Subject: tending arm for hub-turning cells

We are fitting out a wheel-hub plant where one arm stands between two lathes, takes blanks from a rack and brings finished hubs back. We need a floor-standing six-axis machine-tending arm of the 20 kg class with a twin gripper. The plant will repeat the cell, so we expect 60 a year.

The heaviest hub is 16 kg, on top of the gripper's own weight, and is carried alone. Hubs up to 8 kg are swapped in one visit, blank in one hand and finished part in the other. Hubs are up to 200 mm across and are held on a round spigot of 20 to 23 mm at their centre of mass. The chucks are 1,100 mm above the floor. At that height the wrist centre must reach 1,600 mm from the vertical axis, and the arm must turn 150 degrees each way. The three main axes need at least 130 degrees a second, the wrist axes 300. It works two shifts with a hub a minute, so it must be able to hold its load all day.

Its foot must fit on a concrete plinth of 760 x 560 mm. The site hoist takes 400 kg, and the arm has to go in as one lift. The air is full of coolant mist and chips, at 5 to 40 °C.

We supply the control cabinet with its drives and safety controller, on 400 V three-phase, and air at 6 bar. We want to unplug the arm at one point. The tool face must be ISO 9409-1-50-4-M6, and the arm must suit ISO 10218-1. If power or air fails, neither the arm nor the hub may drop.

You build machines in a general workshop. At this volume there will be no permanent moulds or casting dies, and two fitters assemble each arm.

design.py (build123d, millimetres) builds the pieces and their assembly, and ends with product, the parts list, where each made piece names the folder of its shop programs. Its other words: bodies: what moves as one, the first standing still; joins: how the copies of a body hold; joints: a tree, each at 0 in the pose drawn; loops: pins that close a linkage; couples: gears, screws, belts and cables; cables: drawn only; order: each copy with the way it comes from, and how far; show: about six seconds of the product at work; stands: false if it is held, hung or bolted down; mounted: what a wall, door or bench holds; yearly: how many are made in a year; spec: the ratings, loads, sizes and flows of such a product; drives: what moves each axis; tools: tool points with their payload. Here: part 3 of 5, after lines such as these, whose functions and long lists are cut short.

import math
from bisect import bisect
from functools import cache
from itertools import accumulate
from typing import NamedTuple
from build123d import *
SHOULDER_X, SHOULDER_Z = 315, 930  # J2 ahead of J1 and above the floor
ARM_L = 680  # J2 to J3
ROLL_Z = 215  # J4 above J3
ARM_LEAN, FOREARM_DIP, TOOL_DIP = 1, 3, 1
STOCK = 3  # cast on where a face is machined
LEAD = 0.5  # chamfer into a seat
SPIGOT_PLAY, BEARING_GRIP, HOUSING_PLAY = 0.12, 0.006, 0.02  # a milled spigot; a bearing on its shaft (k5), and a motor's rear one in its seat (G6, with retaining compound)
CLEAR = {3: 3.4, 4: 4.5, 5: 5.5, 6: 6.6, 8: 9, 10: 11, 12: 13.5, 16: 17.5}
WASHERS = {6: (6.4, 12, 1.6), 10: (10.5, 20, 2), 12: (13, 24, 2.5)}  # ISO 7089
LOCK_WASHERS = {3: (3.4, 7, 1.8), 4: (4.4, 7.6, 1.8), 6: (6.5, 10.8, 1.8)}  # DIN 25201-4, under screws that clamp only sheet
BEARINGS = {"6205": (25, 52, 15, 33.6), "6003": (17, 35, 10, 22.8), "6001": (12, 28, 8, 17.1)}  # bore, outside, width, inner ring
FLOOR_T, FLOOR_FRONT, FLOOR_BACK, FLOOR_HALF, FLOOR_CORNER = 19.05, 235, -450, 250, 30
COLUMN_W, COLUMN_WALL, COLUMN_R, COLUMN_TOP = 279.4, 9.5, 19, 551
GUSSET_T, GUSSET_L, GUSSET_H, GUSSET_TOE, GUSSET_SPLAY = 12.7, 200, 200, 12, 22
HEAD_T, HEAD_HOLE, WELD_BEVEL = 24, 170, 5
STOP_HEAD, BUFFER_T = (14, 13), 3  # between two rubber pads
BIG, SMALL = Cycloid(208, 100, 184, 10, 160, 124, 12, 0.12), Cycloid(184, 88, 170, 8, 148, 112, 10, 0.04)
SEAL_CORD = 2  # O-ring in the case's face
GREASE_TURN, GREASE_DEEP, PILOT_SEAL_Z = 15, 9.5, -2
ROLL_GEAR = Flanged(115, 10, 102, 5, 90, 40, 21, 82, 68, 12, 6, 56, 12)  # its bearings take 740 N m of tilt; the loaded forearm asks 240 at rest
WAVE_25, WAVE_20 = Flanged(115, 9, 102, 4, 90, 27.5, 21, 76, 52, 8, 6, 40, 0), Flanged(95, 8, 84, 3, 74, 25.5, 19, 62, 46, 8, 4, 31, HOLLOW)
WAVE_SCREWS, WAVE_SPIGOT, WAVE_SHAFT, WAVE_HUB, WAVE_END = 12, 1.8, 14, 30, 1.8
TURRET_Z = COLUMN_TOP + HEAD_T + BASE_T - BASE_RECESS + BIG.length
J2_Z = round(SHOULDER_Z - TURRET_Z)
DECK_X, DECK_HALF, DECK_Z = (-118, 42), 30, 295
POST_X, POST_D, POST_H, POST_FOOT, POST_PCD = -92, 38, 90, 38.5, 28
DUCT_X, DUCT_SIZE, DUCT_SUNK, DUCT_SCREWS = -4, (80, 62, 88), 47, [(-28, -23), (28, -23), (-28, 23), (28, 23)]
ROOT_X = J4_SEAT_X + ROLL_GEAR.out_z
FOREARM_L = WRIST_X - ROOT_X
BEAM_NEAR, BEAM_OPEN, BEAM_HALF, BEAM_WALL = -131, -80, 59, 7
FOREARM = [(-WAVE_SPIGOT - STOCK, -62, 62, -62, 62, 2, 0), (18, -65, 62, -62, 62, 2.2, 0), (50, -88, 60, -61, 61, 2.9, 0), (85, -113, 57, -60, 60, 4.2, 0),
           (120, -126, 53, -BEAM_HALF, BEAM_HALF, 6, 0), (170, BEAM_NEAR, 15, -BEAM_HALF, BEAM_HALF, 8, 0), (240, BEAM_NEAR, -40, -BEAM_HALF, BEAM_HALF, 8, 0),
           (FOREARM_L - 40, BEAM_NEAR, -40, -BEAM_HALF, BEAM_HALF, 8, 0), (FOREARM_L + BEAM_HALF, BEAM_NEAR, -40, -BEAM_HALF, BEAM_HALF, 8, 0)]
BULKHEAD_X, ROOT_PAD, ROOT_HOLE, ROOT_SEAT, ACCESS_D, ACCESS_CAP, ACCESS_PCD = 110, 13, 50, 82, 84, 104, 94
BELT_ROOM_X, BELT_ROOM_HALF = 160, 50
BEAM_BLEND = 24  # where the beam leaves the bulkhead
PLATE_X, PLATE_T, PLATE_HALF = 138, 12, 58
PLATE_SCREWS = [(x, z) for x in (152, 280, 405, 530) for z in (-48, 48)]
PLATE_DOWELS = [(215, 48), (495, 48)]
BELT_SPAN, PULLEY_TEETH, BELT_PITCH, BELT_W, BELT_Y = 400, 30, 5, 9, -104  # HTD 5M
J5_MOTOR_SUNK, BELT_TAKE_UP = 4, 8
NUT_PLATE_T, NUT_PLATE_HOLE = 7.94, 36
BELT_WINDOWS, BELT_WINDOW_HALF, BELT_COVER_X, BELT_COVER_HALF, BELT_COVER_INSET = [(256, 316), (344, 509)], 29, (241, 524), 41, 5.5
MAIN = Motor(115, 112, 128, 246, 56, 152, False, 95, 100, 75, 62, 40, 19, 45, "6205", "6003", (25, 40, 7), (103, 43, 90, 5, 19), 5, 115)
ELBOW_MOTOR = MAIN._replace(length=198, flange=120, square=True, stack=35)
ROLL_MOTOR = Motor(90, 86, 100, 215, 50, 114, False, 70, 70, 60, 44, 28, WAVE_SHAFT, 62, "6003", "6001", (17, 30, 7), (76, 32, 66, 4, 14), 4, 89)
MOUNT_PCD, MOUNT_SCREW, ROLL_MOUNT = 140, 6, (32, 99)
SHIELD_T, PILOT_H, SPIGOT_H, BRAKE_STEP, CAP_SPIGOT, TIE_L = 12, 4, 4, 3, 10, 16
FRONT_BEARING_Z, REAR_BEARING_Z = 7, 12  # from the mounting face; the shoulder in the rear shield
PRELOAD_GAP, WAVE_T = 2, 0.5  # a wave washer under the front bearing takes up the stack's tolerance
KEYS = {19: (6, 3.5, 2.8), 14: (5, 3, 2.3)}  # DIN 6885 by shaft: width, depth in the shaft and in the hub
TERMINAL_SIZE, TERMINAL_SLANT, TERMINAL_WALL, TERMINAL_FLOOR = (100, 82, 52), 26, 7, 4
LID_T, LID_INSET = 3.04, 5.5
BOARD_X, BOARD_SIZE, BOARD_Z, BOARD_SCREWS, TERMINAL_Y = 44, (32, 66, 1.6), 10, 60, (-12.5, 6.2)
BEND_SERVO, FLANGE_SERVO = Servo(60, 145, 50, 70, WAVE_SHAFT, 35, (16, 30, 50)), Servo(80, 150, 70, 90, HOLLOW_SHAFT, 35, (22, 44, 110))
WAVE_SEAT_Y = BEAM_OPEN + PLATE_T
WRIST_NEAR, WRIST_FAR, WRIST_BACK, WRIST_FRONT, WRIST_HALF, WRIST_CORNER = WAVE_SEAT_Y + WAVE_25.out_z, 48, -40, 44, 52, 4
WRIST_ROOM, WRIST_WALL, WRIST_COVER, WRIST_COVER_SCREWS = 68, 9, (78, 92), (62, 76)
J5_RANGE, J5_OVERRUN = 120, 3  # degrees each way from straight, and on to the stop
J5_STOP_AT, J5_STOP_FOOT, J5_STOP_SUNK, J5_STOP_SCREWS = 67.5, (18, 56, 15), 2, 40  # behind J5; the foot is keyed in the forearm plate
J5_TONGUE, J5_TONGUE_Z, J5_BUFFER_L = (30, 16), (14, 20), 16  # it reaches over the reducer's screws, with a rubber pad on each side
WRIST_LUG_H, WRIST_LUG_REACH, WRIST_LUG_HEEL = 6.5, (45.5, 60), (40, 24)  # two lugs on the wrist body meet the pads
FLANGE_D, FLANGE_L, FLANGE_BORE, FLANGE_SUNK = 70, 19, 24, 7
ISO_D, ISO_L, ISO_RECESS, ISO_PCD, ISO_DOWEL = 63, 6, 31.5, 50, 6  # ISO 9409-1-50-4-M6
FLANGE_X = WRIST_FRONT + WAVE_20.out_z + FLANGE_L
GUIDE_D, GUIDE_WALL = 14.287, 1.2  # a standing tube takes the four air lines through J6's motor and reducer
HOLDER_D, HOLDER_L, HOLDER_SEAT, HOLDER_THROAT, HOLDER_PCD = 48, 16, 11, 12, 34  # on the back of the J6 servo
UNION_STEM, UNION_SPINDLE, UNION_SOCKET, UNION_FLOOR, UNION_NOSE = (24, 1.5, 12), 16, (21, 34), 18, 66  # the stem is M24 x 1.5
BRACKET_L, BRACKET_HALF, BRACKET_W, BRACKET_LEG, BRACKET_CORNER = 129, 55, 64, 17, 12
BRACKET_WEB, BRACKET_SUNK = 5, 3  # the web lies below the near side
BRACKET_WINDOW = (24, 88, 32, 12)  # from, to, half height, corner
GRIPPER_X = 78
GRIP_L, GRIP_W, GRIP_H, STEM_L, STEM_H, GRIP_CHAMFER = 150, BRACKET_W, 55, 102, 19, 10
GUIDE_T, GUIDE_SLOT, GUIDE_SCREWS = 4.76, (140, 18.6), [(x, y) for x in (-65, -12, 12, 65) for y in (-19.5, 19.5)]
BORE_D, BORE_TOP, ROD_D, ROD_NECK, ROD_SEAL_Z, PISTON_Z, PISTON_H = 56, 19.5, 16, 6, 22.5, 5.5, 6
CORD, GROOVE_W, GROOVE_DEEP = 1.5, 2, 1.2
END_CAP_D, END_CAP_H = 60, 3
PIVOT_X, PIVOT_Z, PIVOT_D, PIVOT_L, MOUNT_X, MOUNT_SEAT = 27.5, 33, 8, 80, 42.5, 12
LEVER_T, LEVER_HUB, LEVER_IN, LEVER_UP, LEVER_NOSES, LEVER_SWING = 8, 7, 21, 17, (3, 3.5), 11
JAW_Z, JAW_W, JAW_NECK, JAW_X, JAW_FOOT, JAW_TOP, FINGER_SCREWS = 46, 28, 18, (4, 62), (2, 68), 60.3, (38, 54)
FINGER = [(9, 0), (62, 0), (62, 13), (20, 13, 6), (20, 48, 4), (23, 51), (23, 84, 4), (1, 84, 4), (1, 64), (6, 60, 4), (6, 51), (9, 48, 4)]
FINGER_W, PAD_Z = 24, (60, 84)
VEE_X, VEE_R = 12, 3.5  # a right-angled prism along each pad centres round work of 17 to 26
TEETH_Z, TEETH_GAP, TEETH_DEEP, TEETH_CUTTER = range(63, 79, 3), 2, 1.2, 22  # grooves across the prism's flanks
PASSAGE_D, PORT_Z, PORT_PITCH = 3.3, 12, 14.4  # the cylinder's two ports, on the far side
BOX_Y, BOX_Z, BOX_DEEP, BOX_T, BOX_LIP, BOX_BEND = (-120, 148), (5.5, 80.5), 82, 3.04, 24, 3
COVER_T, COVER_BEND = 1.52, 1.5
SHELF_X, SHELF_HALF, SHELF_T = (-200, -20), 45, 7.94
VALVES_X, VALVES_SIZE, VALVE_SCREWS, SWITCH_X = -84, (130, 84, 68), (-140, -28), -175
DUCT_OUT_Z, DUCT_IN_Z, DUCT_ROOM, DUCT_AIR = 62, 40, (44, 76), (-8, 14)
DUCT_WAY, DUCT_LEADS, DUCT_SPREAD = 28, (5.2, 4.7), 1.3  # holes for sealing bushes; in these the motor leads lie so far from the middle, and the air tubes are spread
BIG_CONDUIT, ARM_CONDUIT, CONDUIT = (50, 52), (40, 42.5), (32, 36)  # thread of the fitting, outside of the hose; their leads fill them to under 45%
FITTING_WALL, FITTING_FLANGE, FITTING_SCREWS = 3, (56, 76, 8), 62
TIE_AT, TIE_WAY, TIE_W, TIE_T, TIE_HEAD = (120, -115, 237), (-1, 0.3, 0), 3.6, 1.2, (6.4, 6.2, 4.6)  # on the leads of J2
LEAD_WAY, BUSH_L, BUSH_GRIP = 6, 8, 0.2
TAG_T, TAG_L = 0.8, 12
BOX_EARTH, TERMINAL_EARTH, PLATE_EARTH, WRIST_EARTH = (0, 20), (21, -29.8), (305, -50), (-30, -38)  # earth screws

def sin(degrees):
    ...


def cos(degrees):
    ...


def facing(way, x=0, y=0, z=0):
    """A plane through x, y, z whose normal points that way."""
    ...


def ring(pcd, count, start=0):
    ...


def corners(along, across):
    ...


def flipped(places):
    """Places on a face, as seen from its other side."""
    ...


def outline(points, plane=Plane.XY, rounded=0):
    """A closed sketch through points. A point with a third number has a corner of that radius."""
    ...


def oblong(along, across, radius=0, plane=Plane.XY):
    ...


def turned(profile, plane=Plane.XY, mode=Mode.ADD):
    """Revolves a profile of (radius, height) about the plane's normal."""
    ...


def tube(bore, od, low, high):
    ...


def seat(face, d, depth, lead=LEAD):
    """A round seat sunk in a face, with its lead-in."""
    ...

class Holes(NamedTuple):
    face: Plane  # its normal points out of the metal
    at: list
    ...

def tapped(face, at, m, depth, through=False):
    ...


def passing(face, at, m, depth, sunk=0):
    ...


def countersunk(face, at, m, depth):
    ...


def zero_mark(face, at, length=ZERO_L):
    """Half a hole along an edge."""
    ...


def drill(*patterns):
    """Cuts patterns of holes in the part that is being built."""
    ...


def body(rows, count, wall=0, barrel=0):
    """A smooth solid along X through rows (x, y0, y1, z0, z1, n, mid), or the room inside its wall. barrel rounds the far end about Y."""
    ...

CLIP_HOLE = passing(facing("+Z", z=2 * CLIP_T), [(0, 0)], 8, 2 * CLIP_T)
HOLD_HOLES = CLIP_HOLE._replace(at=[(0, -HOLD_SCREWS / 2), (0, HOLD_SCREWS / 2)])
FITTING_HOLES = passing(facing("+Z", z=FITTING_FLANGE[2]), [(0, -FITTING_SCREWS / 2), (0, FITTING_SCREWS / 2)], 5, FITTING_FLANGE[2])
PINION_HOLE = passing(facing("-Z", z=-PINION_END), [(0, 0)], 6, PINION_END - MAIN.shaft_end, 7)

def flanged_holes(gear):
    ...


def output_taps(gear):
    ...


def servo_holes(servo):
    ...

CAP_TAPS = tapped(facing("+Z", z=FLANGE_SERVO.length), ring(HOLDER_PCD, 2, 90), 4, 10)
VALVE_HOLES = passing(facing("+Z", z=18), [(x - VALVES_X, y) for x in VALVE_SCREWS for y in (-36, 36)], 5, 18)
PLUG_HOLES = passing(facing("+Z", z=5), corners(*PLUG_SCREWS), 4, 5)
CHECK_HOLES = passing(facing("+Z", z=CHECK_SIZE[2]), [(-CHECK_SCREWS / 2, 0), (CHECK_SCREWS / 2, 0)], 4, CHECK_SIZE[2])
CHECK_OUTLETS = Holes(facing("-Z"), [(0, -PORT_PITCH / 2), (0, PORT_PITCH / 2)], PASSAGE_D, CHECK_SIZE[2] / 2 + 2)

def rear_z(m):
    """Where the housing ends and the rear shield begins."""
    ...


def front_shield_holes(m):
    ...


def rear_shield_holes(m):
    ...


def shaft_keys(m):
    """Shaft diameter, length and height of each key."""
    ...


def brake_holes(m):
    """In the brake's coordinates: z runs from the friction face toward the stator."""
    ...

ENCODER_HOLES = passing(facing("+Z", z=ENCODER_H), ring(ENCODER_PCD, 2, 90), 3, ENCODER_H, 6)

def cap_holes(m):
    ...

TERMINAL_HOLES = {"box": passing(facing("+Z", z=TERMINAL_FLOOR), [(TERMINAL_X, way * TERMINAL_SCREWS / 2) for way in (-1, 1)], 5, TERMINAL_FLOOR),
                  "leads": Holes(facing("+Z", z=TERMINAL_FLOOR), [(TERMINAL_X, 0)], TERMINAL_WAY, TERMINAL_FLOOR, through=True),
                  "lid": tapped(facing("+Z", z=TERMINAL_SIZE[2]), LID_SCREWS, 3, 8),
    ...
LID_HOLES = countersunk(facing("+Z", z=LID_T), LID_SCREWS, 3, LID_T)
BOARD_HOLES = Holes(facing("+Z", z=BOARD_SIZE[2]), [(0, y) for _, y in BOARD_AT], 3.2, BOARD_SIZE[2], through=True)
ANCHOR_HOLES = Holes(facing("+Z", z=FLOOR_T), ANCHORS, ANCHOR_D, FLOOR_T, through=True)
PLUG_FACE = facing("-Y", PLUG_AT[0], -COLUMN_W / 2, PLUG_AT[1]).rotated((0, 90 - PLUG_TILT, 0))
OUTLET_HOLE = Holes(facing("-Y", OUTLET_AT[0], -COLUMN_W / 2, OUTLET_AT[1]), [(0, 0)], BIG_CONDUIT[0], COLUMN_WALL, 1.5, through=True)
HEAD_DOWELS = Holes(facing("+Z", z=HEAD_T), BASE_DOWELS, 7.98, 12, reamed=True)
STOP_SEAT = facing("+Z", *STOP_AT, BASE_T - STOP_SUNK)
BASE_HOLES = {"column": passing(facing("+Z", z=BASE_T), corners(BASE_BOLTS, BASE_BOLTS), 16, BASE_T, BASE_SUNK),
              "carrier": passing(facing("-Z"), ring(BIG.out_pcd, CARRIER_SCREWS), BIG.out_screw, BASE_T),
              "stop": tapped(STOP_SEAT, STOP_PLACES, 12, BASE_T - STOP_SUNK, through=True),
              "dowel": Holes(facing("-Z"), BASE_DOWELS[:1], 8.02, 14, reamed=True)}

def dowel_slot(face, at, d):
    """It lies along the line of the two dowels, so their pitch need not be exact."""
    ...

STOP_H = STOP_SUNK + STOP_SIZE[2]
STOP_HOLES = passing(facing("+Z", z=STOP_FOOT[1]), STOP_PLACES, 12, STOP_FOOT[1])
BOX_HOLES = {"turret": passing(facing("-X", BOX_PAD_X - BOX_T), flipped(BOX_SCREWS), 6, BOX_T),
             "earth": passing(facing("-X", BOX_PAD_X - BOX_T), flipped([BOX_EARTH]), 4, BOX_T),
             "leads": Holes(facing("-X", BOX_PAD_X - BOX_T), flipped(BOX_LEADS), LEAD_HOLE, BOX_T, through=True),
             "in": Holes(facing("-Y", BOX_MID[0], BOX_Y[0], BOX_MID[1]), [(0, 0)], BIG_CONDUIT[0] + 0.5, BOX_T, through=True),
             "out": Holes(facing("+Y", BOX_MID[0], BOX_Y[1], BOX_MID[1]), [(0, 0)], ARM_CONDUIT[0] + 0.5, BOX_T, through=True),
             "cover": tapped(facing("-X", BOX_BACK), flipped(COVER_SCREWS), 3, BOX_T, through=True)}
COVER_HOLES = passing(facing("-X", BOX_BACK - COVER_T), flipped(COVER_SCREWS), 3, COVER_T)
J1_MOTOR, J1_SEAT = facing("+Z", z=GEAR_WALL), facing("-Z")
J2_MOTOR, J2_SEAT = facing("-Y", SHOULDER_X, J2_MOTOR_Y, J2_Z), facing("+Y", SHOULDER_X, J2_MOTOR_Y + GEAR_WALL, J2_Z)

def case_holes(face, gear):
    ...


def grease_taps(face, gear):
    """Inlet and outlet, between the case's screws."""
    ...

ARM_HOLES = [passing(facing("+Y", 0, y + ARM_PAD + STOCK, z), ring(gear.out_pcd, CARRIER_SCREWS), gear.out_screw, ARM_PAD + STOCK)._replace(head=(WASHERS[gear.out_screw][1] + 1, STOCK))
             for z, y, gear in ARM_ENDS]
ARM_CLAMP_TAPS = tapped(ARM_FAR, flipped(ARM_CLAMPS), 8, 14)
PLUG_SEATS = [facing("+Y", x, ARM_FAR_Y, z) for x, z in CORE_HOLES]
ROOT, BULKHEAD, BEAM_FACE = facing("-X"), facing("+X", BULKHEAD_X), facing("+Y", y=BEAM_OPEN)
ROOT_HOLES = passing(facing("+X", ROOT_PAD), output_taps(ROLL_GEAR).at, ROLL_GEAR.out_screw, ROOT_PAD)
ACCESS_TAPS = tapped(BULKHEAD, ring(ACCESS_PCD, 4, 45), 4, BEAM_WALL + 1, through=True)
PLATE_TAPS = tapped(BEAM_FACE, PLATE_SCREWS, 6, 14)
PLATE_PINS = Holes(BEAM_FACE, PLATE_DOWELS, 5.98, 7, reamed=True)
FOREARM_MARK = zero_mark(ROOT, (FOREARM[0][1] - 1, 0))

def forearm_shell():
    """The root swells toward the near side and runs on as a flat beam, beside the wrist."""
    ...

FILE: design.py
@cache
def forearm_rooms():
    """What the core keeps free: the root's inside, the belt's room and all that lies beside the beam."""
    with BuildPart() as rooms:
        add(body(FOREARM[:5], 10, BEAM_WALL))
        extrude(oblong(400, 200, 0, facing("+X", ROOT_PAD + STOCK)), -40, mode=Mode.SUBTRACT)
        extrude(oblong(400, 200, 0, BULKHEAD.offset(-BEAM_WALL - 1)), 40, mode=Mode.SUBTRACT)
        turned(tube(0, ACCESS_D, -BEAM_WALL - 5, 5), BULKHEAD)
        extrude(outline([(BULKHEAD_X, 90), (BULKHEAD_X, BEAM_OPEN + STOCK, BEAM_BLEND), (FOREARM_L + 90, BEAM_OPEN + STOCK), (FOREARM_L + 90, 90)]), BEAM_HALF + 25, both=True)
        with BuildPart() as belt_room:
            with BuildSketch(BEAM_FACE.offset(STOCK + 1)) as plan:
                add(outline([(BELT_ROOM_X, -BELT_ROOM_HALF, 25), (FOREARM_L, -BELT_ROOM_HALF), (FOREARM_L, BELT_ROOM_HALF), (BELT_ROOM_X, BELT_ROOM_HALF, 25)]))
                with Locations((FOREARM_L, 0)):
                    Circle(BELT_ROOM_HALF)
                with Locations(PLATE_SCREWS[2:] + PLATE_DOWELS):
                    Circle(9, mode=Mode.SUBTRACT)
            extrude(amount=BEAM_NEAR + BEAM_WALL - BEAM_OPEN - STOCK - 1)
    return rooms.part


def make_forearm():
    with BuildPart() as forearm:
        add(forearm_shell())
        add(forearm_rooms(), mode=Mode.SUBTRACT)
        extrude(outline([(PLATE_X - 2, -70), (FOREARM_L + 70, -70), (FOREARM_L + 70, 70), (PLATE_X - 2, 70)], BEAM_FACE), 10, dir=(0, 1, 0), mode=Mode.SUBTRACT)
        turned([(0, WAVE_SPIGOT), (ROLL_GEAR.recess / 2 - 0.02, WAVE_SPIGOT), (ROLL_GEAR.recess / 2 - 0.02, 0), (80, 0), (80, 10), (0, 10)], ROOT, Mode.SUBTRACT)
        seat(ROOT.offset(WAVE_SPIGOT), ROOT_HOLE, WAVE_SPIGOT + ROOT_PAD, 0)
        seat(ROOT_HOLES.face.offset(STOCK + 1), ROOT_SEAT, STOCK + 1, 0)
        drill(ROOT_HOLES, ACCESS_TAPS, PLATE_TAPS, PLATE_PINS, FOREARM_MARK)
    return forearm.part


# ================================================================ what stands on the elbow housing
POST_TOP = facing("+Z", z=POST_H)
POST_HOLES = {"deck": passing(POST_TOP, [(0, 0)], 10, POST_H, POST_H - POST_FOOT), "shelf": tapped(POST_TOP, ring(POST_PCD, 3), 4, 10)}


def post_profile():
    return [(0, 0), (POST_D / 2, 0), (POST_D / 2, POST_H - 1), (POST_D / 2 - 1, POST_H), (0, POST_H)]


def make_valve_post():
    with BuildPart() as post:
        turned(post_profile())
        drill(*POST_HOLES.values())
    return post.part


SHELF_TOP = facing("+Z", z=SHELF_T)
SHELF_HOLES = {"post": countersunk(SHELF_TOP, [(POST_X + u, v) for u, v in POST_HOLES["shelf"].at], 4, SHELF_T),
               "valves": tapped(SHELF_TOP, [(VALVES_X + u, v) for u, v in VALVE_HOLES.at], 5, SHELF_T, through=True),
               "switch": tapped(SHELF_TOP, [(SWITCH_X, 0)], 8, SHELF_T, through=True)}


def shelf_outline():
    return outline([(SHELF_X[0], -SHELF_HALF / 2), (VALVE_SCREWS[0] - 15, -SHELF_HALF), (SHELF_X[1], -SHELF_HALF), (SHELF_X[1], SHELF_HALF), (VALVE_SCREWS[0] - 15, SHELF_HALF), (SHELF_X[0], SHELF_HALF / 2)], rounded=5)


def make_valve_shelf():
    with BuildPart() as shelf:
        extrude(shelf_outline(), SHELF_T)
        drill(*SHELF_HOLES.values())
    return shelf.part


DUCT_FRONT, DUCT_SIDE = facing("+X", DUCT_SIZE[0] / 2, 0, DUCT_OUT_Z), facing("+Y", 0, DUCT_SIZE[1] / 2, DUCT_IN_Z)
DUCT_HOLES = {"screws": passing(facing("+Z", z=DUCT_SIZE[2]), DUCT_SCREWS, 5, DUCT_SIZE[2], DUCT_SUNK),
              "out": Holes(DUCT_FRONT, [(0, 0)], CONDUIT[0], 14, 1.5), "out way": Holes(DUCT_FRONT, [(0, 0)], DUCT_WAY, DUCT_SIZE[0], through=True),
              "air": Holes(facing("+X", DUCT_SIZE[0] / 2), [DUCT_AIR], 8.5, DUCT_SIZE[0] / 2 - 10, through=True),
              "in": Holes(DUCT_SIDE, [(0, 0)], ARM_CONDUIT[0] - 2 * FITTING_WALL, DUCT_SIZE[1] / 2 - 10), "in way": Holes(DUCT_SIDE, [(0, 0)], DUCT_WAY, DUCT_SIZE[1], through=True),
              "fitting": tapped(DUCT_SIDE, FITTING_HOLES.at, 5, (DUCT_SIZE[1] - DUCT_ROOM[0]) / 2 + 0.5, through=True)}


def make_duct_block():
    """The harness enters from the far side, the motor leads leave on the near side, the wrist's conduit at the front."""
    with BuildPart() as block:
        extrude(oblong(*DUCT_SIZE[:2], 5), DUCT_SIZE[2])
        seat(facing("-Z"), *DUCT_ROOM, 0)
        drill(*DUCT_HOLES.values())
    return block.part


# ================================================================ covers of the forearm, in its coordinates
PLATE_FACE = facing("+Y", y=WAVE_SEAT_Y)
J5_MOTOR_X = FOREARM_L - BELT_SPAN
TEE_AT, TEE_TURN = (330, -24), 140


def hold_screws(at, turn):
    return [(at[0] - v * sin(turn), at[1] + v * cos(turn)) for _, v in HOLD_HOLES.at]


BELT_COVER_SCREWS = [(x, side * (BELT_COVER_HALF - BELT_COVER_INSET)) for x in (BELT_COVER_X[0] + BELT_COVER_INSET, sum(BELT_COVER_X) / 2, BELT_COVER_X[1] - BELT_COVER_INSET) for side in (-1, 1)]
J5_STOP_SEAT, J5_STOP_PLACES = facing("+Y", FOREARM_L - J5_STOP_AT, WAVE_SEAT_Y - J5_STOP_SUNK), [(0, -J5_STOP_SCREWS / 2), (0, J5_STOP_SCREWS / 2)]
J5_STOP_TAPS = tapped(J5_STOP_SEAT, J5_STOP_PLACES, 6, PLATE_T - J5_STOP_SUNK, through=True)
PLATE_HOLES = {"beam": passing(PLATE_FACE, PLATE_SCREWS, 6, PLATE_T, 6.5),
               "reducer": tapped(PLATE_FACE, [(FOREARM_L + u, v) for u, v in flanged_holes(WAVE_25).at], WAVE_25.screw, PLATE_T, through=True),
               "cover": tapped(PLATE_FACE, BELT_COVER_SCREWS, 4, PLATE_T, through=True),
               "earth": tapped(PLATE_FACE, [PLATE_EARTH], 4, PLATE_T, through=True),
               "tee": tapped(PLATE_FACE, hold_screws(TEE_AT, TEE_TURN), 8, PLATE_T, through=True),
               "dowel": Holes(PLATE_FACE, PLATE_DOWELS[:1], 6.02, PLATE_T, through=True, reamed=True),
               "zero mark": zero_mark(PLATE_FACE, (FOREARM_L, PLATE_HALF + 1), PLATE_T)._replace(through=True)}
J5_SCREWS = [(J5_MOTOR_X + u, v) for u, v in servo_holes(BEND_SERVO).at]


def plate_outline():
    with BuildSketch() as plate:
        add(outline([(PLATE_X, -PLATE_HALF, 8), (FOREARM_L, -PLATE_HALF), (FOREARM_L, PLATE_HALF), (PLATE_X, PLATE_HALF, 8)]))
        with Locations((FOREARM_L, 0)):
            Circle(PLATE_HALF)
    return PLATE_FACE * plate.sketch


def plate_slots():
    """The J5 servo slides in its pocket to tighten the belt."""
    with BuildSketch() as slots:
        with Locations((J5_MOTOR_X, 0)):
            SlotCenterToCenter(BELT_TAKE_UP, BEND_SERVO.pilot + 0.2)
        with Locations(J5_SCREWS):
            SlotCenterToCenter(BELT_TAKE_UP, CLEAR[5])
    return PLATE_FACE * slots.sketch


def plate_dowel_slot():
    return dowel_slot(PLATE_FACE, PLATE_DOWELS[1], PLATE_HOLES["dowel"].d)


def plate_pocket():
    return oblong(BEND_SERVO.width + BELT_TAKE_UP + 1, BEND_SERVO.width + 1, 6, facing("+Y", J5_MOTOR_X, WAVE_SEAT_Y))


def wrist_stop_foot(plane=Plane.XY, play=0):
    return oblong(J5_STOP_FOOT[0] + 2 * play, J5_STOP_FOOT[1] + 2 * play, 5 + play, plane)


def wrist_stop_pocket():
    return wrist_stop_foot(J5_STOP_SEAT.offset(J5_STOP_SUNK), SPIGOT_PLAY / 2)


def belt_windows():
    """Through them the belt and its tension are checked. To change it, the plate comes off its dowels."""
    return [oblong(far - near, 2 * BELT_WINDOW_HALF, 12, facing("+Y", (near + far) / 2, WAVE_SEAT_Y)) for near, far in BELT_WINDOWS]


def make_forearm_plate():
    with BuildPart() as plate:
        extrude(plate_outline(), PLATE_T, dir=(0, -1, 0))
        seat(facing("+Y", FOREARM_L, WAVE_SEAT_Y), WAVE_25.body, PLATE_T)
        extrude(plate_pocket(), J5_MOTOR_SUNK, dir=(0, -1, 0), mode=Mode.SUBTRACT)
        extrude(plate_slots(), PLATE_T, dir=(0, -1, 0), mode=Mode.SUBTRACT)
        extrude(wrist_stop_pocket(), J5_STOP_SUNK, dir=(0, -1, 0), mode=Mode.SUBTRACT)
        for window in [*belt_windows(), plate_dowel_slot()]:
            extrude(window, PLATE_T, dir=(0, -1, 0), mode=Mode.SUBTRACT)
        drill(*PLATE_HOLES.values(), J5_STOP_TAPS)
    return plate.part


TONGUE_LOW, TONGUE_TOP = (z + J5_STOP_SUNK for z in J5_TONGUE_Z)  # above the stop's sole
TONGUE_TIP = J5_TONGUE[0] - J5_STOP_FOOT[0] / 2
J5_STOP_HOLES = passing(facing("+Z", z=J5_STOP_FOOT[2]), J5_STOP_PLACES, 6, J5_STOP_FOOT[2], 6.5)


def wrist_stop_tongue():
    return oblong(*J5_TONGUE, 0, facing("+Z", TONGUE_TIP - J5_TONGUE[0] / 2, 0, J5_STOP_FOOT[2]))


def make_wrist_stop():
    with BuildPart() as stop:
        extrude(wrist_stop_foot(), J5_STOP_FOOT[2])
        extrude(wrist_stop_tongue(), TONGUE_TOP - J5_STOP_FOOT[2])
        extrude(oblong(*J5_TONGUE, 0, facing("+Z", (J5_STOP_FOOT[0] + J5_TONGUE[0]) / 2)), TONGUE_LOW, mode=Mode.SUBTRACT)
        drill(J5_STOP_HOLES)
    return stop.part


def wrist_buffer_outline():
    return oblong(J5_BUFFER_L, TONGUE_TOP - TONGUE_LOW, 1)


def make_wrist_buffer():
    with BuildPart() as buffer:
        extrude(wrist_buffer_outline(), BUFFER_T)
    return buffer.part


BELT_COVER_HOLES = {"cover": passing(facing("+Z", z=LID_T), BELT_COVER_SCREWS, 4, LID_T), "tee": passing(facing("+Z", z=LID_T), PLATE_HOLES["tee"].at, 8, LID_T)}
NUT_PLATE_TAPS = tapped(facing("+Z", z=NUT_PLATE_T), servo_holes(BEND_SERVO).at, 5, NUT_PLATE_T, through=True)


def belt_cover_outline():
    return outline([(x, side * BELT_COVER_HALF) for x, side in zip((*BELT_COVER_X, *BELT_COVER_X[::-1]), (-1, -1, 1, 1))], rounded=6)


def make_belt_cover():
    with BuildPart() as cover:
        extrude(belt_cover_outline(), LID_T)
        drill(*BELT_COVER_HOLES.values())
    return cover.part


def nut_plate_outline():
    with BuildSketch() as plate:
        add(oblong(BEND_SERVO.width + 2, BEND_SERVO.width + 2, 6))
        Circle(NUT_PLATE_HOLE / 2, mode=Mode.SUBTRACT)
    return plate.sketch


def make_nut_plate():
    with BuildPart() as plate:  # slides with the J5 servo, behind the forearm plate
        extrude(nut_plate_outline(), NUT_PLATE_T)
        drill(NUT_PLATE_TAPS)
    return plate.part


ACCESS_HOLES = passing(facing("+Z", z=LID_T), ACCESS_TAPS.at, 4, LID_T)


def make_access_cap():
    with BuildPart() as cap:
        turned(tube(0, ACCESS_CAP, 0, LID_T))
        drill(ACCESS_HOLES)
    return cap.part


# ================================================================ wrist
J6_SEAT, J6_MOTOR, WRIST_SIDE = facing("+X", WRIST_FRONT), facing("-X", WRIST_BACK), facing("+Y", y=WRIST_FAR)
END_AT, END_TURN = (0, -20), 135  # of the conduit's end holder
WRIST_HOLES = {"bend": countersunk(facing("+Y", y=WRIST_NEAR + WRIST_WALL), output_taps(WAVE_25).at, WAVE_25.out_screw, WRIST_WALL),
               "reducer": tapped(J6_SEAT, flanged_holes(WAVE_20).at, WAVE_20.screw, 9.5),
               "servo": tapped(J6_MOTOR, servo_holes(FLANGE_SERVO).at, 5, 11),
               "cover": tapped(WRIST_SIDE, corners(*WRIST_COVER_SCREWS), 4, 9),
               "earth": tapped(facing("+Z", z=WRIST_HALF), [WRIST_EARTH], 4, 10.5),
               "holder": tapped(facing("+Z", z=WRIST_HALF), hold_screws(END_AT, END_TURN), 8, 12.5),
               "J5 mark": zero_mark(facing("-Y", y=WRIST_NEAR), (0, -WRIST_HALF - 1), 10), "J6 mark": zero_mark(J6_SEAT, (0, WRIST_HALF + 1), 10)}
WRIST_COVER_HOLES = passing(facing("+Z", z=LID_T), WRIST_HOLES["cover"].at, 4, LID_T)


def wrist_outline():
    return outline([(WRIST_BACK, -WRIST_HALF), (WRIST_FRONT, -WRIST_HALF), (WRIST_FRONT, WRIST_HALF), (WRIST_BACK, WRIST_HALF)], WRIST_SIDE, WRIST_CORNER)

def wrist_lugs():
    """Each flank lies flat on its buffer at the end of J5's overrun."""
    flank = [(Rot(0, 0, -J5_RANGE - J5_OVERRUN) * Pos(-reach, J5_TONGUE[1] / 2 + BUFFER_T)).position for reach in WRIST_LUG_REACH]
    lug = [*((p.X, p.Y) for p in flank), (WRIST_FRONT, flank[1].Y), (WRIST_FRONT, WRIST_LUG_HEEL[1]), WRIST_LUG_HEEL]
    return [outline([(x, side * z) for x, z in lug], facing("-Y", y=WRIST_NEAR)) for side in (-1, 1)]


def make_wrist_body():
    with BuildPart() as wrist:
        extrude(wrist_outline(), WRIST_FAR - WRIST_NEAR, dir=(0, -1, 0))
        for lug in wrist_lugs():
            extrude(lug, WRIST_LUG_H, dir=(0, -1, 0))
        turned(tube(0, WAVE_25.recess - 0.04, 0, WAVE_SPIGOT), facing("-Y", y=WRIST_NEAR))
        seat(WRIST_SIDE, WRIST_ROOM, WRIST_FAR - WRIST_NEAR - WRIST_WALL, 0)
        seat(J6_SEAT, WAVE_20.body, WAVE_20.depth + 1.5)
        seat(J6_MOTOR, FLANGE_SERVO.pilot, WRIST_FRONT - WRIST_BACK)
        drill(*WRIST_HOLES.values())
    return wrist.part


def make_wrist_cover():
    with BuildPart() as cover:
        extrude(oblong(*WRIST_COVER, 6), LID_T)
        drill(WRIST_COVER_HOLES)
    return cover.part


GUIDE_L = FLANGE_X + BRACKET_LEG - UNION_FLOOR - WRIST_BACK + FLANGE_SERVO.length + HOLDER_SEAT - 1
HOLDER_HOLES = {"servo": passing(facing("+Z", z=HOLDER_L), CAP_TAPS.at, 4, HOLDER_L, 4),
                "tube": tapped(facing("+X", HOLDER_D / 2, 0, HOLDER_SEAT / 2), [(0, 0)], 4, (HOLDER_D - GUIDE_D) / 2 + 1, through=True)}
GUIDE_MOUTHS = [Holes(face, [(0, 0)], 11.8, 1, through=True, sink=GUIDE_D - 1.2) for face in (facing("-Z"), facing("+Z", z=GUIDE_L))]


def make_guide_tube():
    with BuildPart() as guide:  # it also keeps the air union's spindle from turning
        turned(tube(GUIDE_D - 2 * GUIDE_WALL, GUIDE_D, 0, GUIDE_L))
        drill(*GUIDE_MOUTHS)
    return guide.part


def holder_profile():
    r, bore, throat = HOLDER_D / 2, GUIDE_D / 2 + 0.03, HOLDER_THROAT / 2
    return [(bore + LEAD, 0), (r, 0), (r, HOLDER_L - LEAD), (r - LEAD, HOLDER_L), (throat + 3, HOLDER_L), (throat, HOLDER_L - 3), (throat, HOLDER_SEAT), (bore, HOLDER_SEAT), (bore, LEAD)]


def make_tube_holder():
    with BuildPart() as holder:
        turned(holder_profile())
        drill(*HOLDER_HOLES.values())
    return holder.part


FLANGE_FACE = facing("+Z", z=FLANGE_L)
FLANGE_HOLES = {"reducer": passing(FLANGE_FACE, ring(WAVE_20.out_pcd, WAVE_20.out_screws, 22.5), WAVE_20.out_screw, FLANGE_L, FLANGE_SUNK),
                "tool": tapped(FLANGE_FACE, ring(ISO_PCD, 4, 45), 6, 12),
                "dowel": Holes(FLANGE_FACE, ring(ISO_PCD, 1, 90), ISO_DOWEL - 0.02, 7, reamed=True),
                "zero mark": zero_mark(FLANGE_FACE.offset(-ISO_L), (0, FLANGE_D / 2 + 1), FLANGE_L - ISO_L - 2)}


def flange_profile():
    spigot, r, iso, recess = WAVE_20.recess / 2 - 0.02, FLANGE_D / 2, ISO_D / 2 - 0.01, ISO_RECESS / 2
    return [(FLANGE_BORE / 2, -WAVE_SPIGOT), (spigot, -WAVE_SPIGOT), (spigot, 0), (r, 0), (r, FLANGE_L - ISO_L - 1), (r - 1, FLANGE_L - ISO_L), (iso, FLANGE_L - ISO_L),
            (iso, FLANGE_L - LEAD), (iso - LEAD, FLANGE_L), (recess + LEAD, FLANGE_L), (recess, FLANGE_L - LEAD), (recess, FLANGE_L - ISO_L), (FLANGE_BORE / 2, FLANGE_L - ISO_L)]


def make_tool_flange():
    with BuildPart() as flange:  # its face is ISO 9409-1-50-4-M6
        turned(flange_profile())
        drill(*FLANGE_HOLES.values())
    return flange.part


# ================================================================ tool
LEGS = [facing("+Z", GRIPPER_X, 0, BRACKET_HALF), facing("-Z", GRIPPER_X, 0, -BRACKET_HALF)]
BRACKET_BACK, BRACKET_SIDE = facing("-X"), facing("-Y", y=-BRACKET_W / 2)
BRACKET_HOLES = {"flange": passing(facing("+X", BRACKET_LEG), FLANGE_HOLES["tool"].at, 6, BRACKET_LEG),
                 "dowel": Holes(BRACKET_BACK, flipped(FLANGE_HOLES["dowel"].at), ISO_DOWEL + 0.02, 9, reamed=True),
                 "union": Holes(facing("+X", BRACKET_LEG), [(0, 0)], UNION_STEM[0], BRACKET_LEG + 4, UNION_STEM[1], through=True)}
LEG_TAPS = [tapped(leg, [(-MOUNT_X, 0), (MOUNT_X, 0)], 6, BRACKET_LEG, through=True) for leg in LEGS]


def bracket_outline():
    return outline([(0, -BRACKET_HALF, BRACKET_CORNER), (BRACKET_L, -BRACKET_HALF), (BRACKET_L, BRACKET_HALF), (0, BRACKET_HALF, BRACKET_CORNER)], BRACKET_SIDE)


def bracket_room():
    half = BRACKET_HALF - BRACKET_LEG
    return outline([(BRACKET_LEG, -half, 10), (BRACKET_L + 25, -half), (BRACKET_L + 25, half), (BRACKET_LEG, half, 10)], BRACKET_SIDE)


def bracket_window():
    near, far, half, corner = BRACKET_WINDOW
    return outline([(near, -half), (far, -half), (far, half), (near, half)], BRACKET_SIDE, corner)


def make_tool_bracket():
    with BuildPart() as bracket:
        extrude(bracket_outline(), BRACKET_W, dir=(0, 1, 0))
        extrude(bracket_room(), BRACKET_SUNK, dir=(0, 1, 0), mode=Mode.SUBTRACT)
        extrude(Pos(0, BRACKET_SUNK + BRACKET_WEB, 0) * bracket_room(), BRACKET_W, dir=(0, 1, 0), mode=Mode.SUBTRACT)
        extrude(bracket_window(), BRACKET_W, dir=(0, 1, 0), mode=Mode.SUBTRACT)
        turned(tube(0, ISO_RECESS - 0.04, 0, 4), BRACKET_BACK)  # pilot of ISO 9409-1-50
        for leg in LEGS:
            seat(leg, END_CAP_D + 0.05, END_CAP_H, 0)
        drill(*BRACKET_HOLES.values(), *LEG_TAPS)
    return bracket.part


# ---------------------------------------------------------------- gripper; z points to the fingertips, the jaws slide along x
GRIP_SIDE, GRIP_FAR = facing("-Y", y=-GRIP_W / 2), facing("+Y", 0, GRIP_W / 2, PORT_Z)
LEVER_FLOOR = PIVOT_Z - LEVER_HUB - 0.5
NOSE_Z, NOSE_X_UP = PIVOT_Z - LEVER_IN * sin(LEVER_SWING), PIVOT_X - LEVER_UP * sin(LEVER_SWING)  # the lever's noses with the jaws shut
JAW_SLOT_TOP = PIVOT_Z + LEVER_UP + LEVER_NOSES[1] + 0.3
GRIP_HOLES = {"mount": passing(facing("+Z", z=JAW_Z), [(-MOUNT_X, 0), (MOUNT_X, 0)], 6, JAW_Z, JAW_Z - MOUNT_SEAT),
              "guide": tapped(facing("+Z", z=GRIP_H), GUIDE_SCREWS, 4, 13),
              "pivots": Holes(GRIP_SIDE, [(-PIVOT_X, PIVOT_Z), (PIVOT_X, PIVOT_Z)], PIVOT_D, GRIP_W, through=True, reamed=True),
              "side": passing(GRIP_SIDE, [(-MOUNT_X, PIVOT_Z - 2), (MOUNT_X, PIVOT_Z - 2)], 6, GRIP_W, 6),
              "oil way": Holes(GRIP_SIDE, [(0, JAW_Z + 4)], 4.2, (GRIP_W - JAW_W) / 2, through=True), "oiler": tapped(GRIP_SIDE, [(0, JAW_Z + 4)], 5, 10),
              "ports": Holes(GRIP_FAR, CHECK_OUTLETS.at, PASSAGE_D, (GRIP_W - BORE_D) / 2 + 2), "valve": tapped(GRIP_FAR, CHECK_HOLES.at, 4, 8)}
GUIDE_HOLES = countersunk(facing("+Z", z=GUIDE_T), GUIDE_SCREWS, 4, GUIDE_T)
JAW_TAPS = tapped(facing("+Z", z=JAW_TOP), [(x, 0) for x in FINGER_SCREWS], 5, JAW_TOP - JAW_Z, through=True)
FINGER_HOLES = passing(facing("+Z", z=FINGER[2][1]), JAW_TAPS.at, 5, FINGER[2][1], 5.5)


def gripper_outline():
    half = [(STEM_L / 2, 0), (STEM_L / 2, STEM_H, 5), (GRIP_L / 2 - GRIP_CHAMFER, STEM_H), (GRIP_L / 2, STEM_H + GRIP_CHAMFER), (GRIP_L / 2, GRIP_H)]
    return outline(half + [(-p[0], *p[1:]) for p in half[::-1]], GRIP_SIDE)


def lever_slot():
    with BuildSketch() as slot:
        SlotCenterToCenter(2 * MOUNT_X, LEVER_T + 0.2)
    return Plane.XY.offset(LEVER_FLOOR) * slot.sketch


def make_gripper_body():
    with BuildPart() as grip:
        extrude(gripper_outline(), GRIP_W, dir=(0, 1, 0))
        extrude(oblong(GRIP_L + 2, JAW_W + 0.1, 0, Plane.XY.offset(JAW_Z)), GRIP_H, mode=Mode.SUBTRACT)
        extrude(lever_slot(), GRIP_H, mode=Mode.SUBTRACT)
        seat(facing("-Z"), BORE_D, BORE_TOP)
        Hole(ROD_D / 2)
        turned(tube(0, ROD_D + 2 * GROOVE_DEEP, ROD_SEAL_Z - GROOVE_W / 2, ROD_SEAL_Z + GROOVE_W / 2), mode=Mode.SUBTRACT)
        for holes in GRIP_HOLES.values():
            drill(holes)
    return grip.part


def guide_outline():
    with BuildSketch() as guide:
        add(oblong(GRIP_L, GRIP_W))
        add(oblong(*GUIDE_SLOT, 1), mode=Mode.SUBTRACT)
    return guide.sketch


def make_guide_plate():
    with BuildPart() as guide:
        extrude(guide_outline(), GUIDE_T)
        drill(GUIDE_HOLES)
    return guide.part


def grooved(r, z):
    """The stretch of a profile that holds an O-ring."""
    return [(r, z - GROOVE_W / 2), (BORE_D / 2 - GROOVE_DEEP, z - GROOVE_W / 2), (BORE_D / 2 - GROOVE_DEEP, z + GROOVE_W / 2), (r, z + GROOVE_W / 2)]


END_SEAL_Z, PISTON_SEAL_Z = 1.8, PISTON_Z + PISTON_H / 2


def end_cap_profile():
    r = BORE_D / 2 - 0.03
    return [(0, -END_CAP_H), (END_CAP_D / 2, -END_CAP_H), (END_CAP_D / 2, 0), (r, 0), *grooved(r, END_SEAL_Z), (r, PISTON_Z - 1.7), (8, PISTON_Z - 1.7), (8, PISTON_Z), (0, PISTON_Z)]


def piston_profile():
    r, rod, top, half = BORE_D / 2 - 0.04, ROD_D / 2 - 0.02, PISTON_Z + PISTON_H, LEVER_NOSES[0] + 0.04
    return [(0, PISTON_Z), (r, PISTON_Z), *grooved(r, PISTON_SEAL_Z), (r, top - 0.8), (r - 0.8, top), (rod, top), (rod, NOSE_Z - half), (ROD_NECK / 2, NOSE_Z - half),
            (ROD_NECK / 2, NOSE_Z + half), (rod, NOSE_Z + half), (rod, NOSE_Z + half + 3.2), (rod - 0.8, NOSE_Z + half + 4), (0, NOSE_Z + half + 4)]


def make_end_cap():
    with BuildPart() as cap:
        turned(end_cap_profile())
    return cap.part


def make_piston():
    with BuildPart() as piston:
        turned(piston_profile())
    return piston.part


def lever_outline():
    with BuildSketch() as lever:
        Circle(LEVER_HUB)
        for (x, y), nose, turn in zip(((-LEVER_IN, 0), (0, LEVER_UP)), LEVER_NOSES, (180, 90)):
            reach = math.hypot(x, y)
            add(outline([(0, -nose - 1.5), (reach, 1.4 - nose), (reach, nose - 1.4), (0, nose + 1.5)]), rotation=turn)
            with Locations((x, y)):
                Circle(nose)
        fillet([v for v in lever.vertices() if abs(v.X) > 0.1 and abs(v.Y) > 0.1 and math.dist((v.X, v.Y), (LEVER_NOSES[1], LEVER_UP)) > 0.1], 2)
    return lever.sketch


LEVER_HOLE = Holes(facing("+Z", z=LEVER_T), [(0, 0)], PIVOT_D + 0.03, LEVER_T, through=True)


def make_lever():
    with BuildPart() as lever:
        extrude(lever_outline(), LEVER_T)
        drill(LEVER_HOLE)
    return lever.part


def jaw_plan(ends, width, z):
    return oblong(ends[1] - ends[0], width, 0, facing("+Z", sum(ends) / 2, 0, z))


def jaw_slot():
    return oblong(2 * LEVER_NOSES[1] + 0.08, JAW_W + 20, 0, facing("+Z", NOSE_X_UP, 0, JAW_Z))


def make_jaw():
    with BuildPart() as jaw:
        extrude(jaw_plan(JAW_FOOT, JAW_W, JAW_Z + 0.03), GRIP_H - JAW_Z - 0.08)
        extrude(jaw_plan(JAW_X, JAW_NECK, JAW_Z + 1), JAW_TOP - JAW_Z - 1)
        extrude(jaw_slot(), JAW_SLOT_TOP - JAW_Z, mode=Mode.SUBTRACT)
        drill(JAW_TAPS)
    return jaw.part


TEETH_X = VEE_X - (TEETH_CUTTER / 2 - TEETH_DEEP) / sin(45)


def finger_outline():
    return outline(FINGER, facing("-Y", y=-FINGER_W / 2))


def finger_vee():
    return outline([(-VEE_X, -2 * VEE_X), (VEE_X, 0, VEE_R), (-VEE_X, 2 * VEE_X)], Plane.XY.offset(PAD_Z[0]))


def make_finger():
    with BuildPart() as finger:
        extrude(finger_outline(), FINGER_W, dir=(0, 1, 0))
        extrude(finger_vee(), PAD_Z[1] - PAD_Z[0], dir=(0, 0, 1), mode=Mode.SUBTRACT)
        for z in TEETH_Z:
            turned(tube(0, TEETH_CUTTER, z, z + TEETH_GAP), facing("+Z", TEETH_X), Mode.SUBTRACT)
        drill(FINGER_HOLES)
    return finger.part


# ================================================================ where each copy sits, in the order of assembly
TURRET = Pos(0, 0, TURRET_Z)
ARM = Pos(SHOULDER_X, 0, TURRET_Z + J2_Z) * Rot(0, ARM_LEAN, 0)
ELBOW = ARM * Pos(0, 0, ARM_L) * Rot(0, FOREARM_DIP - ARM_LEAN, 0)
FORE = ELBOW * Pos(ROOT_X, 0, ROLL_Z)
WRIST = FORE * Pos(FOREARM_L, 0, 0) * Rot(0, TOOL_DIP - FOREARM_DIP, 0)
TOOL = WRIST * Pos(FLANGE_X, 0, 0)
BASE = Pos(0, 0, COLUMN_TOP + HEAD_T)
OVER = Rot(180, 0, 0)
COPIES, JOINS = {}, []  # piece: the body and place of each copy


def point(frame, x=0, y=0, z=0):
    return [round(c, 3) for c in (frame * Pos(x, y, z)).position]


def way(frame, x=0, y=0, z=1):
    return [round(c, 5) for c in ((frame * Pos(x, y, z)).position - frame.position).normalized()]


def copy(piece, link, *places):
    """Lists copies of a piece on a body, and gives their names."""
    have = COPIES.setdefault(piece, [])
    have += [(link, place) for place in places]
    return [f"{piece}-{len(have) - len(places) + k + 1}" for k in range(len(places))]


def put(names, frame, travel, *toward):
    """A step: the copies come in from the frame's +z, or from toward."""
    return {"put": names, "from": way(frame, *toward), "travel": travel}


def group(name, steps, frame, travel, *toward):
    return [{"group": name, "steps": steps}, put([f"@{name}"], frame, travel, *toward)]


def screws(holes, m, length, link, frame, more=5, under=0):
    """under: the thickness of what lies under the heads."""
    places = [frame * place for place in holes.places(-under)]
    return put(copy(f"{'Countersunk' if holes.sink else 'Cap'} screw M{m}x{length}", link, *places), places[0], length + more)


def join(kind, one, other):
    JOINS.append([one[0], other[0], kind])


def bearing(name, link, rotor, place):
    return copy(f"Bearing {name} inner", rotor, place), copy(f"Bearing {name} outer", link, place)


MOTORS = {MAIN: ("Main", "Main"), ELBOW_MOTOR: ("Elbow", "Main"), ROLL_MOTOR: ("Roll", "Roll")}  # names of the pieces by rating, and by frame size
DRIVES, GLANDS, TERMINALS = {}, {}, {}


def motor_steps(axis, m, link, frame, pinion=None):
    """A motor without its cap, built on the bench."""
    (own, size), rotor, rear = MOTORS[m], f"{axis} rotor", frame * Pos(0, 0, rear_z(m))
    housing, coil, shaft = copy(f"{own} motor housing", link, frame), copy(f"{own} stator", link, frame), copy(f"{own} rotor shaft", rotor, frame)
    magnets, shield = copy(f"{own} magnet rotor", rotor, frame), copy(f"{own} front shield", link, frame)
    rear_plate = copy(f"{size} rear shield", link, rear)
    seal = copy(f"{size} shaft seal", link, frame * Pos(0, 0, -PILOT_H))
    front = bearing(m.front, link, rotor, frame * Pos(0, 0, FRONT_BEARING_Z))
    back = bearing(m.rear, link, rotor, rear * Pos(0, 0, REAR_BEARING_Z - BEARINGS[m.rear][2]))
    keys = [copy(f"Key {KEYS[d][0]}x{length}", rotor, frame * Pos(0, 0, z)) for d, length, z in shaft_keys(m)]
    brake, encoder = rear * Pos(0, 0, -BRAKE_STEP) * OVER, rear * Pos(0, 0, SHIELD_T + CAP_SPIGOT)
    code = copy("Encoder disc", rotor, encoder)
    for kind, one, other in (("glue", coil, housing), ("glue", magnets, shaft), ("press", front[0], shaft), ("press", back[0], shaft), ("press", seal, shield), ("glue", code, shaft),
                             ("glue", back[1], rear_plate), ("press", keys[0], shaft), ("press", keys[1], shaft)):
        join(kind, one, other)
    DRIVES[axis] = coil + magnets
    brake_screw = round(m.brake[1] - brake_holes(m).head[1] + 7.5)
    steps = [{"put": housing}, put(coil, frame, 130, 0, 0, -1),
             *group(f"{axis} rotor", [{"put": shaft}, put(magnets, frame, 220), put(front[0] + front[1], frame, 90, 0, 0, -1), put(keys[1], frame, 10, 1, 0, 0)], frame, 240, 0, 0, -1),
             put(copy(f"{size} wave washer", link, frame * Pos(0, 0, FRONT_BEARING_Z - PRELOAD_GAP)), frame, 80, 0, 0, -1), put(shield, frame, 90, 0, 0, -1), screws(front_shield_holes(m)["tie"], m.tie, TIE_L, link, frame), put(seal, frame, 70, 0, 0, -1),
             *group(f"{axis} brake", [{"put": rear_plate}, put(back[0] + back[1], frame, 30, 0, 0, -1),
                                      put(copy(f"{own} brake body", link, brake) + copy(f"{own} brake disc", rotor, brake), brake, 50), screws(brake_holes(m), m.brake[3], brake_screw, link, brake)], frame, 100),
             screws(rear_shield_holes(m)["tie"], m.tie, TIE_L, link, rear),
             put(copy("Encoder head", link, encoder) + code, frame, 30), screws(ENCODER_HOLES, 3, 20, link, encoder), put(keys[0], frame, 10, 1, 0, 0)]
    if pinion:
        steps += [put(copy("Pilot seal", link, frame * Pos(0, 0, PILOT_SEAL_Z)), frame, 10, 0, 0, -1), put(copy(pinion, rotor, frame), frame, 50, 0, 0, -1), screws(PINION_HOLE, 6, 30, rotor, frame)]
        join("glue", steps[-1]["put"], shaft)  # thread locker
    return steps


def cap_steps(m, link, frame):
    cap = frame * Pos(0, 0, m.length - m.cap)
    return [put(copy(f"{MOTORS[m][1]} motor cap", link, cap), frame, 60), screws(cap_holes(m)["cap"], 4, 20, link, cap)]


def earth_steps(holes, link, frame, turn=0):
    place = frame * holes.places()[0] * Rot(0, 0, turn)
    return [put(copy("Earth tag", link, place), place, 60), screws(holes, 4, 10, link, frame, under=TAG_T)]


def terminal_steps(axis, m, link, frame):
    box = frame * Plane((m.width / 2, 0, m.length), (0, 0, -1), (1, 0, 0)).location
    board, lid = box * Pos(BOARD_X, 0, BOARD_Z), box * Pos(0, 0, TERMINAL_SIZE[2])
    GLANDS[axis], TERMINALS[axis] = [box * place for place in TERMINAL_HOLES["glands"].places()], (m, link, frame, box)
    return [put(copy("Terminal box", link, box), box, 60), screws(TERMINAL_HOLES["box"], 5, 12, link, box),
            put(copy("Terminal board", link, board), box, 60), screws(BOARD_HOLES, 3, 8, link, board), *earth_steps(TERMINAL_HOLES["earth"], link, box),
            put(copy("Cable gland", link, *GLANDS[axis]), GLANDS[axis][0], 12), put(copy("Terminal lid", link, lid), box, 10), screws(LID_HOLES, 3, 10, link, lid)]


def main_motor_steps(axis, m, link, frame, pinion):
    return [*group(f"{axis} motor", motor_steps(axis, m, link, frame, pinion), frame, 280), screws(front_shield_holes(m)["mount"], MOUNT_SCREW, 25, link, frame),
            *cap_steps(m, link, frame), *terminal_steps(axis, m, link, frame)]


def cycloid(size, case_link, carrier_link, place, turn=0):
    return copy(f"{size} reducer case", case_link, place) + copy(f"{size} reducer carrier", carrier_link, place * Rot(0, 0, turn))


def case_seal(size, gear, link, place):
    return copy(f"{size} reducer seal", link, place * Pos(0, 0, 0.4 * SEAL_CORD))


def bushed(piece, link, frame, *bushes):
    """Steps on the bench: the piece, and a bush pressed into each of its lead holes."""
    steps = [{"put": copy(piece, link, frame)}]
    for bush, place in bushes:
        steps.append(put(copy(bush, link, place), place, BUSH_L + 3))
        join("press", steps[-1]["put"], steps[0]["put"])
    return steps


def buffered(piece, pad, link, frame, faces):
    """Steps on the bench: a stop, and a rubber pad glued on each of its faces."""
    steps = [{"put": copy(piece, link, frame)}]
    for face in faces:
        steps.append(put(copy(pad, link, face), face, 10))
        join("glue", steps[-1]["put"], steps[0]["put"])
    return steps


def grease_plugs(link, casting, frame, face, gear):
    places = [frame * place for place in grease_taps(face, gear).places()]
    plugs = copy("Set screw M5x8", link, *places)
    for plug in plugs:
        join("glue", [plug], [f"{casting}-1"])  # thread sealant
    return put(plugs, places[0], 10)


def carrier_screws(holes, m, length, link="lower arm", frame=ARM):
    """Washers spread their load on the aluminium."""
    places = [frame * place for place in holes.places()]
    return [put(copy(f"Washer M{m}", link, *places), places[0], 10), screws(holes, m, length, link, frame, under=WASHERS[m][2])]


def locked_screws(holes, m, length, link, frame):
    """They clamp too little metal to stay tight by their stretch, so each has a pair of wedge-lock washers."""
    places = [frame * place for place in holes.places()]
    return [put(copy(f"Lock washer M{m}", link, *places), places[0], 5), screws(holes, m, length, link, frame, under=LOCK_WASHERS[m][2])]


def set_screws(holes, length, link, frame, on):
    """Their tips bear on a shaft or flat that lies so far below the holes' face."""
    places = [frame * place for place in holes.places(on - length)]
    return put(copy(f"Set screw M{holes.d}x{length}", link, *places), places[0], on + 4)


def column_steps():
    floor, column, head = copy("Floor plate", "base", Pos()), copy("Column", "base", Pos()), copy("Column head", "base", Pos(0, 0, COLUMN_TOP))
    corner = COLUMN_W / 2 - COLUMN_R
    gussets = copy("Gusset", "base", *(Pos(-corner, side * corner, FLOOR_T) * Rot(0, 0, 180 - side * GUSSET_SPLAY) * Pos(COLUMN_R, GUSSET_T / 2, 0) * Rot(90, 0, 0) for side in (-1, 1)))
    for one, other in ((column, floor), (head, column), *(([gusset], piece) for gusset in gussets for piece in (floor, column))):
        join("weld", one, other)  # MIG: fillets, and a bevel weld all round under the head
    dowels = copy("Dowel 8x24", "base", *(Pos(0, 0, COLUMN_TOP) * place for place in HEAD_DOWELS.places(HEAD_DOWELS.depth)))
    for dowel in dowels:
        join("press", [dowel], head)
    return [{"put": floor}, put(column, BASE, 30), put(gussets, BASE, 30, -1, 0, 1), put(head, BASE, 30), put(dowels, BASE, 20),
            put(copy("Anchor", "base", *ANCHOR_HOLES.places()), BASE, 30),
            put(copy("Harness socket", "base", PLUG_FACE.location), PLUG_FACE.location, 20), screws(PLUG_HOLES, 4, 10, "base", PLUG_FACE.location, 70),
            put(copy("Large conduit fitting", "base", OUTLET_HOLE.face.location), OUTLET_HOLE.face.location, 20)]


def turret_steps():
    gear, stop = TURRET * J1_SEAT.location, BASE * STOP_SEAT.location
    fittings = [TURRET * BOX_HOLES[end].places()[0] for end in ("in", "out")]
    pads = [stop * Rot(0, 0, turn) * facing("+X", STOP_HEAD[0] / 2, 0, STOP_H - STOP_HEAD[1] / 2).location for turn in (0, 180)]
    bench = buffered("Stop block", "Stop buffer", "base", stop, pads)
    box = bushed("Cable box", "turret", TURRET, *(("Lead bush", TURRET * place) for place in BOX_HOLES["leads"].places()))
    strips = copy("Box strip", "turret", TURRET * Pos(0, 0, BOX_Z[1]), TURRET * Pos(0, 0, BOX_Z[0] - COVER_BEND))
    for strip, side in zip(strips, (1, -1)):
        box.append(put([strip], TURRET, 10, 0, 0, side))
        join("glue", [strip], box[0]["put"])
    steps = group("base", [{"put": copy("Base", "base", BASE)}, put(cycloid("Main", "turret", "base", gear), BASE, 20), screws(BASE_HOLES["carrier"], BIG.out_screw, 45, "base", BASE),
                           *group("stop", bench, BASE, 60), screws(STOP_HOLES, 12, 30, "base", stop)], BASE, 40)
    steps += [screws(BASE_HOLES["column"], 16, 35, "base", BASE), put(case_seal("Main", BIG, "turret", gear), BASE, 10), put(copy("Turret", "turret", TURRET), BASE, 80),
              screws(case_holes(J1_MOTOR, BIG), BIG.screw, 45, "turret", TURRET), grease_plugs("turret", "Turret", TURRET, J1_MOTOR, BIG),
              *main_motor_steps("J1", MAIN, "turret", TURRET * J1_MOTOR.location * Rot(0, 0, 180), "Main reducer pinion"),
              *group("cable box", box, BASE, 20, -1, 0, 0),
              *locked_screws(BOX_HOLES["turret"], 6, 12, "turret", TURRET), *earth_steps(BOX_HOLES["earth"], "turret", TURRET, -90)]
    for name, place in zip(("Large conduit", "Arm conduit"), fittings):
        steps += [put(copy(f"{name} fitting", "turret", place), place, 20), put(copy(f"{name} nut", "turret", place * Pos(0, 0, -BOX_T) * OVER), place, 15, 0, 0, -1)]
    return steps + [put(copy("Cable box cover", "turret", TURRET), BASE, 100, -1, 0, 0), *locked_screws(COVER_HOLES, 3, 8, "turret", TURRET)]


def clip_steps(piece, holes, length, link, *places):
    return [step for place in places for step in (put(copy(piece, link, place), place, 60), screws(holes, 8, length, link, place))]


ARM_CLIPS = [ARM * place * Rot(0, 0, -tilt) for place, tilt in zip(ARM_CLAMP_TAPS.places(), (0, -14))]
TEE = FORE * PLATE_FACE.location * Pos(*TEE_AT, LID_T) * Rot(0, 0, TEE_TURN)
HOSE_END = WRIST * Pos(*END_AT, WRIST_HALF) * Rot(0, 0, END_TURN)


def arm_steps():
    gear = TURRET * J2_SEAT.location
    arm, plugs = copy("Lower arm", "lower arm", ARM), copy("Core plug", "lower arm", *(ARM * face.location for face in PLUG_SEATS))
    for plug in plugs:
        join("press", [plug], arm)
    return [put(case_seal("Main", BIG, "turret", gear), gear, 140), put(cycloid("Main", "turret", "lower arm", gear, ARM_LEAN), gear, 140),
            screws(case_holes(J2_MOTOR, BIG), BIG.screw, 45, "turret", TURRET), grease_plugs("turret", "Turret", TURRET, J2_MOTOR, BIG),
            *group("lower arm", [{"put": arm}, put(plugs, gear, 12)], gear, 60), *carrier_screws(ARM_HOLES[0], BIG.out_screw, 40),
            *main_motor_steps("J2", MAIN, "turret", TURRET * J2_MOTOR.location * Rot(0, 0, 180), "Main reducer pinion"), *clip_steps("Conduit clip", CLIP_HOLE, 16, "lower arm", *ARM_CLIPS),
            {"put": copy("Cable tie", "turret", TURRET * Plane(TIE_AT, (0, 0, 1), -Vector(TIE_WAY)).location), "in_place": "tied"}]


def flanged_unit(name, link, output_link, input_link, place, output_turn=0, input_turn=0):
    return (copy(f"{name} reducer housing", link, place) + copy(f"{name} reducer output", output_link, place * Rot(0, 0, output_turn))
            + copy(f"{name} reducer input", input_link, place * Rot(0, 0, input_turn)))


DUCT, SHELF = ELBOW * Pos(DUCT_X, 0, DECK_Z), ELBOW * Pos(0, 0, DECK_Z + POST_H)
VALVES = SHELF * Pos(VALVES_X, 0, SHELF_T)
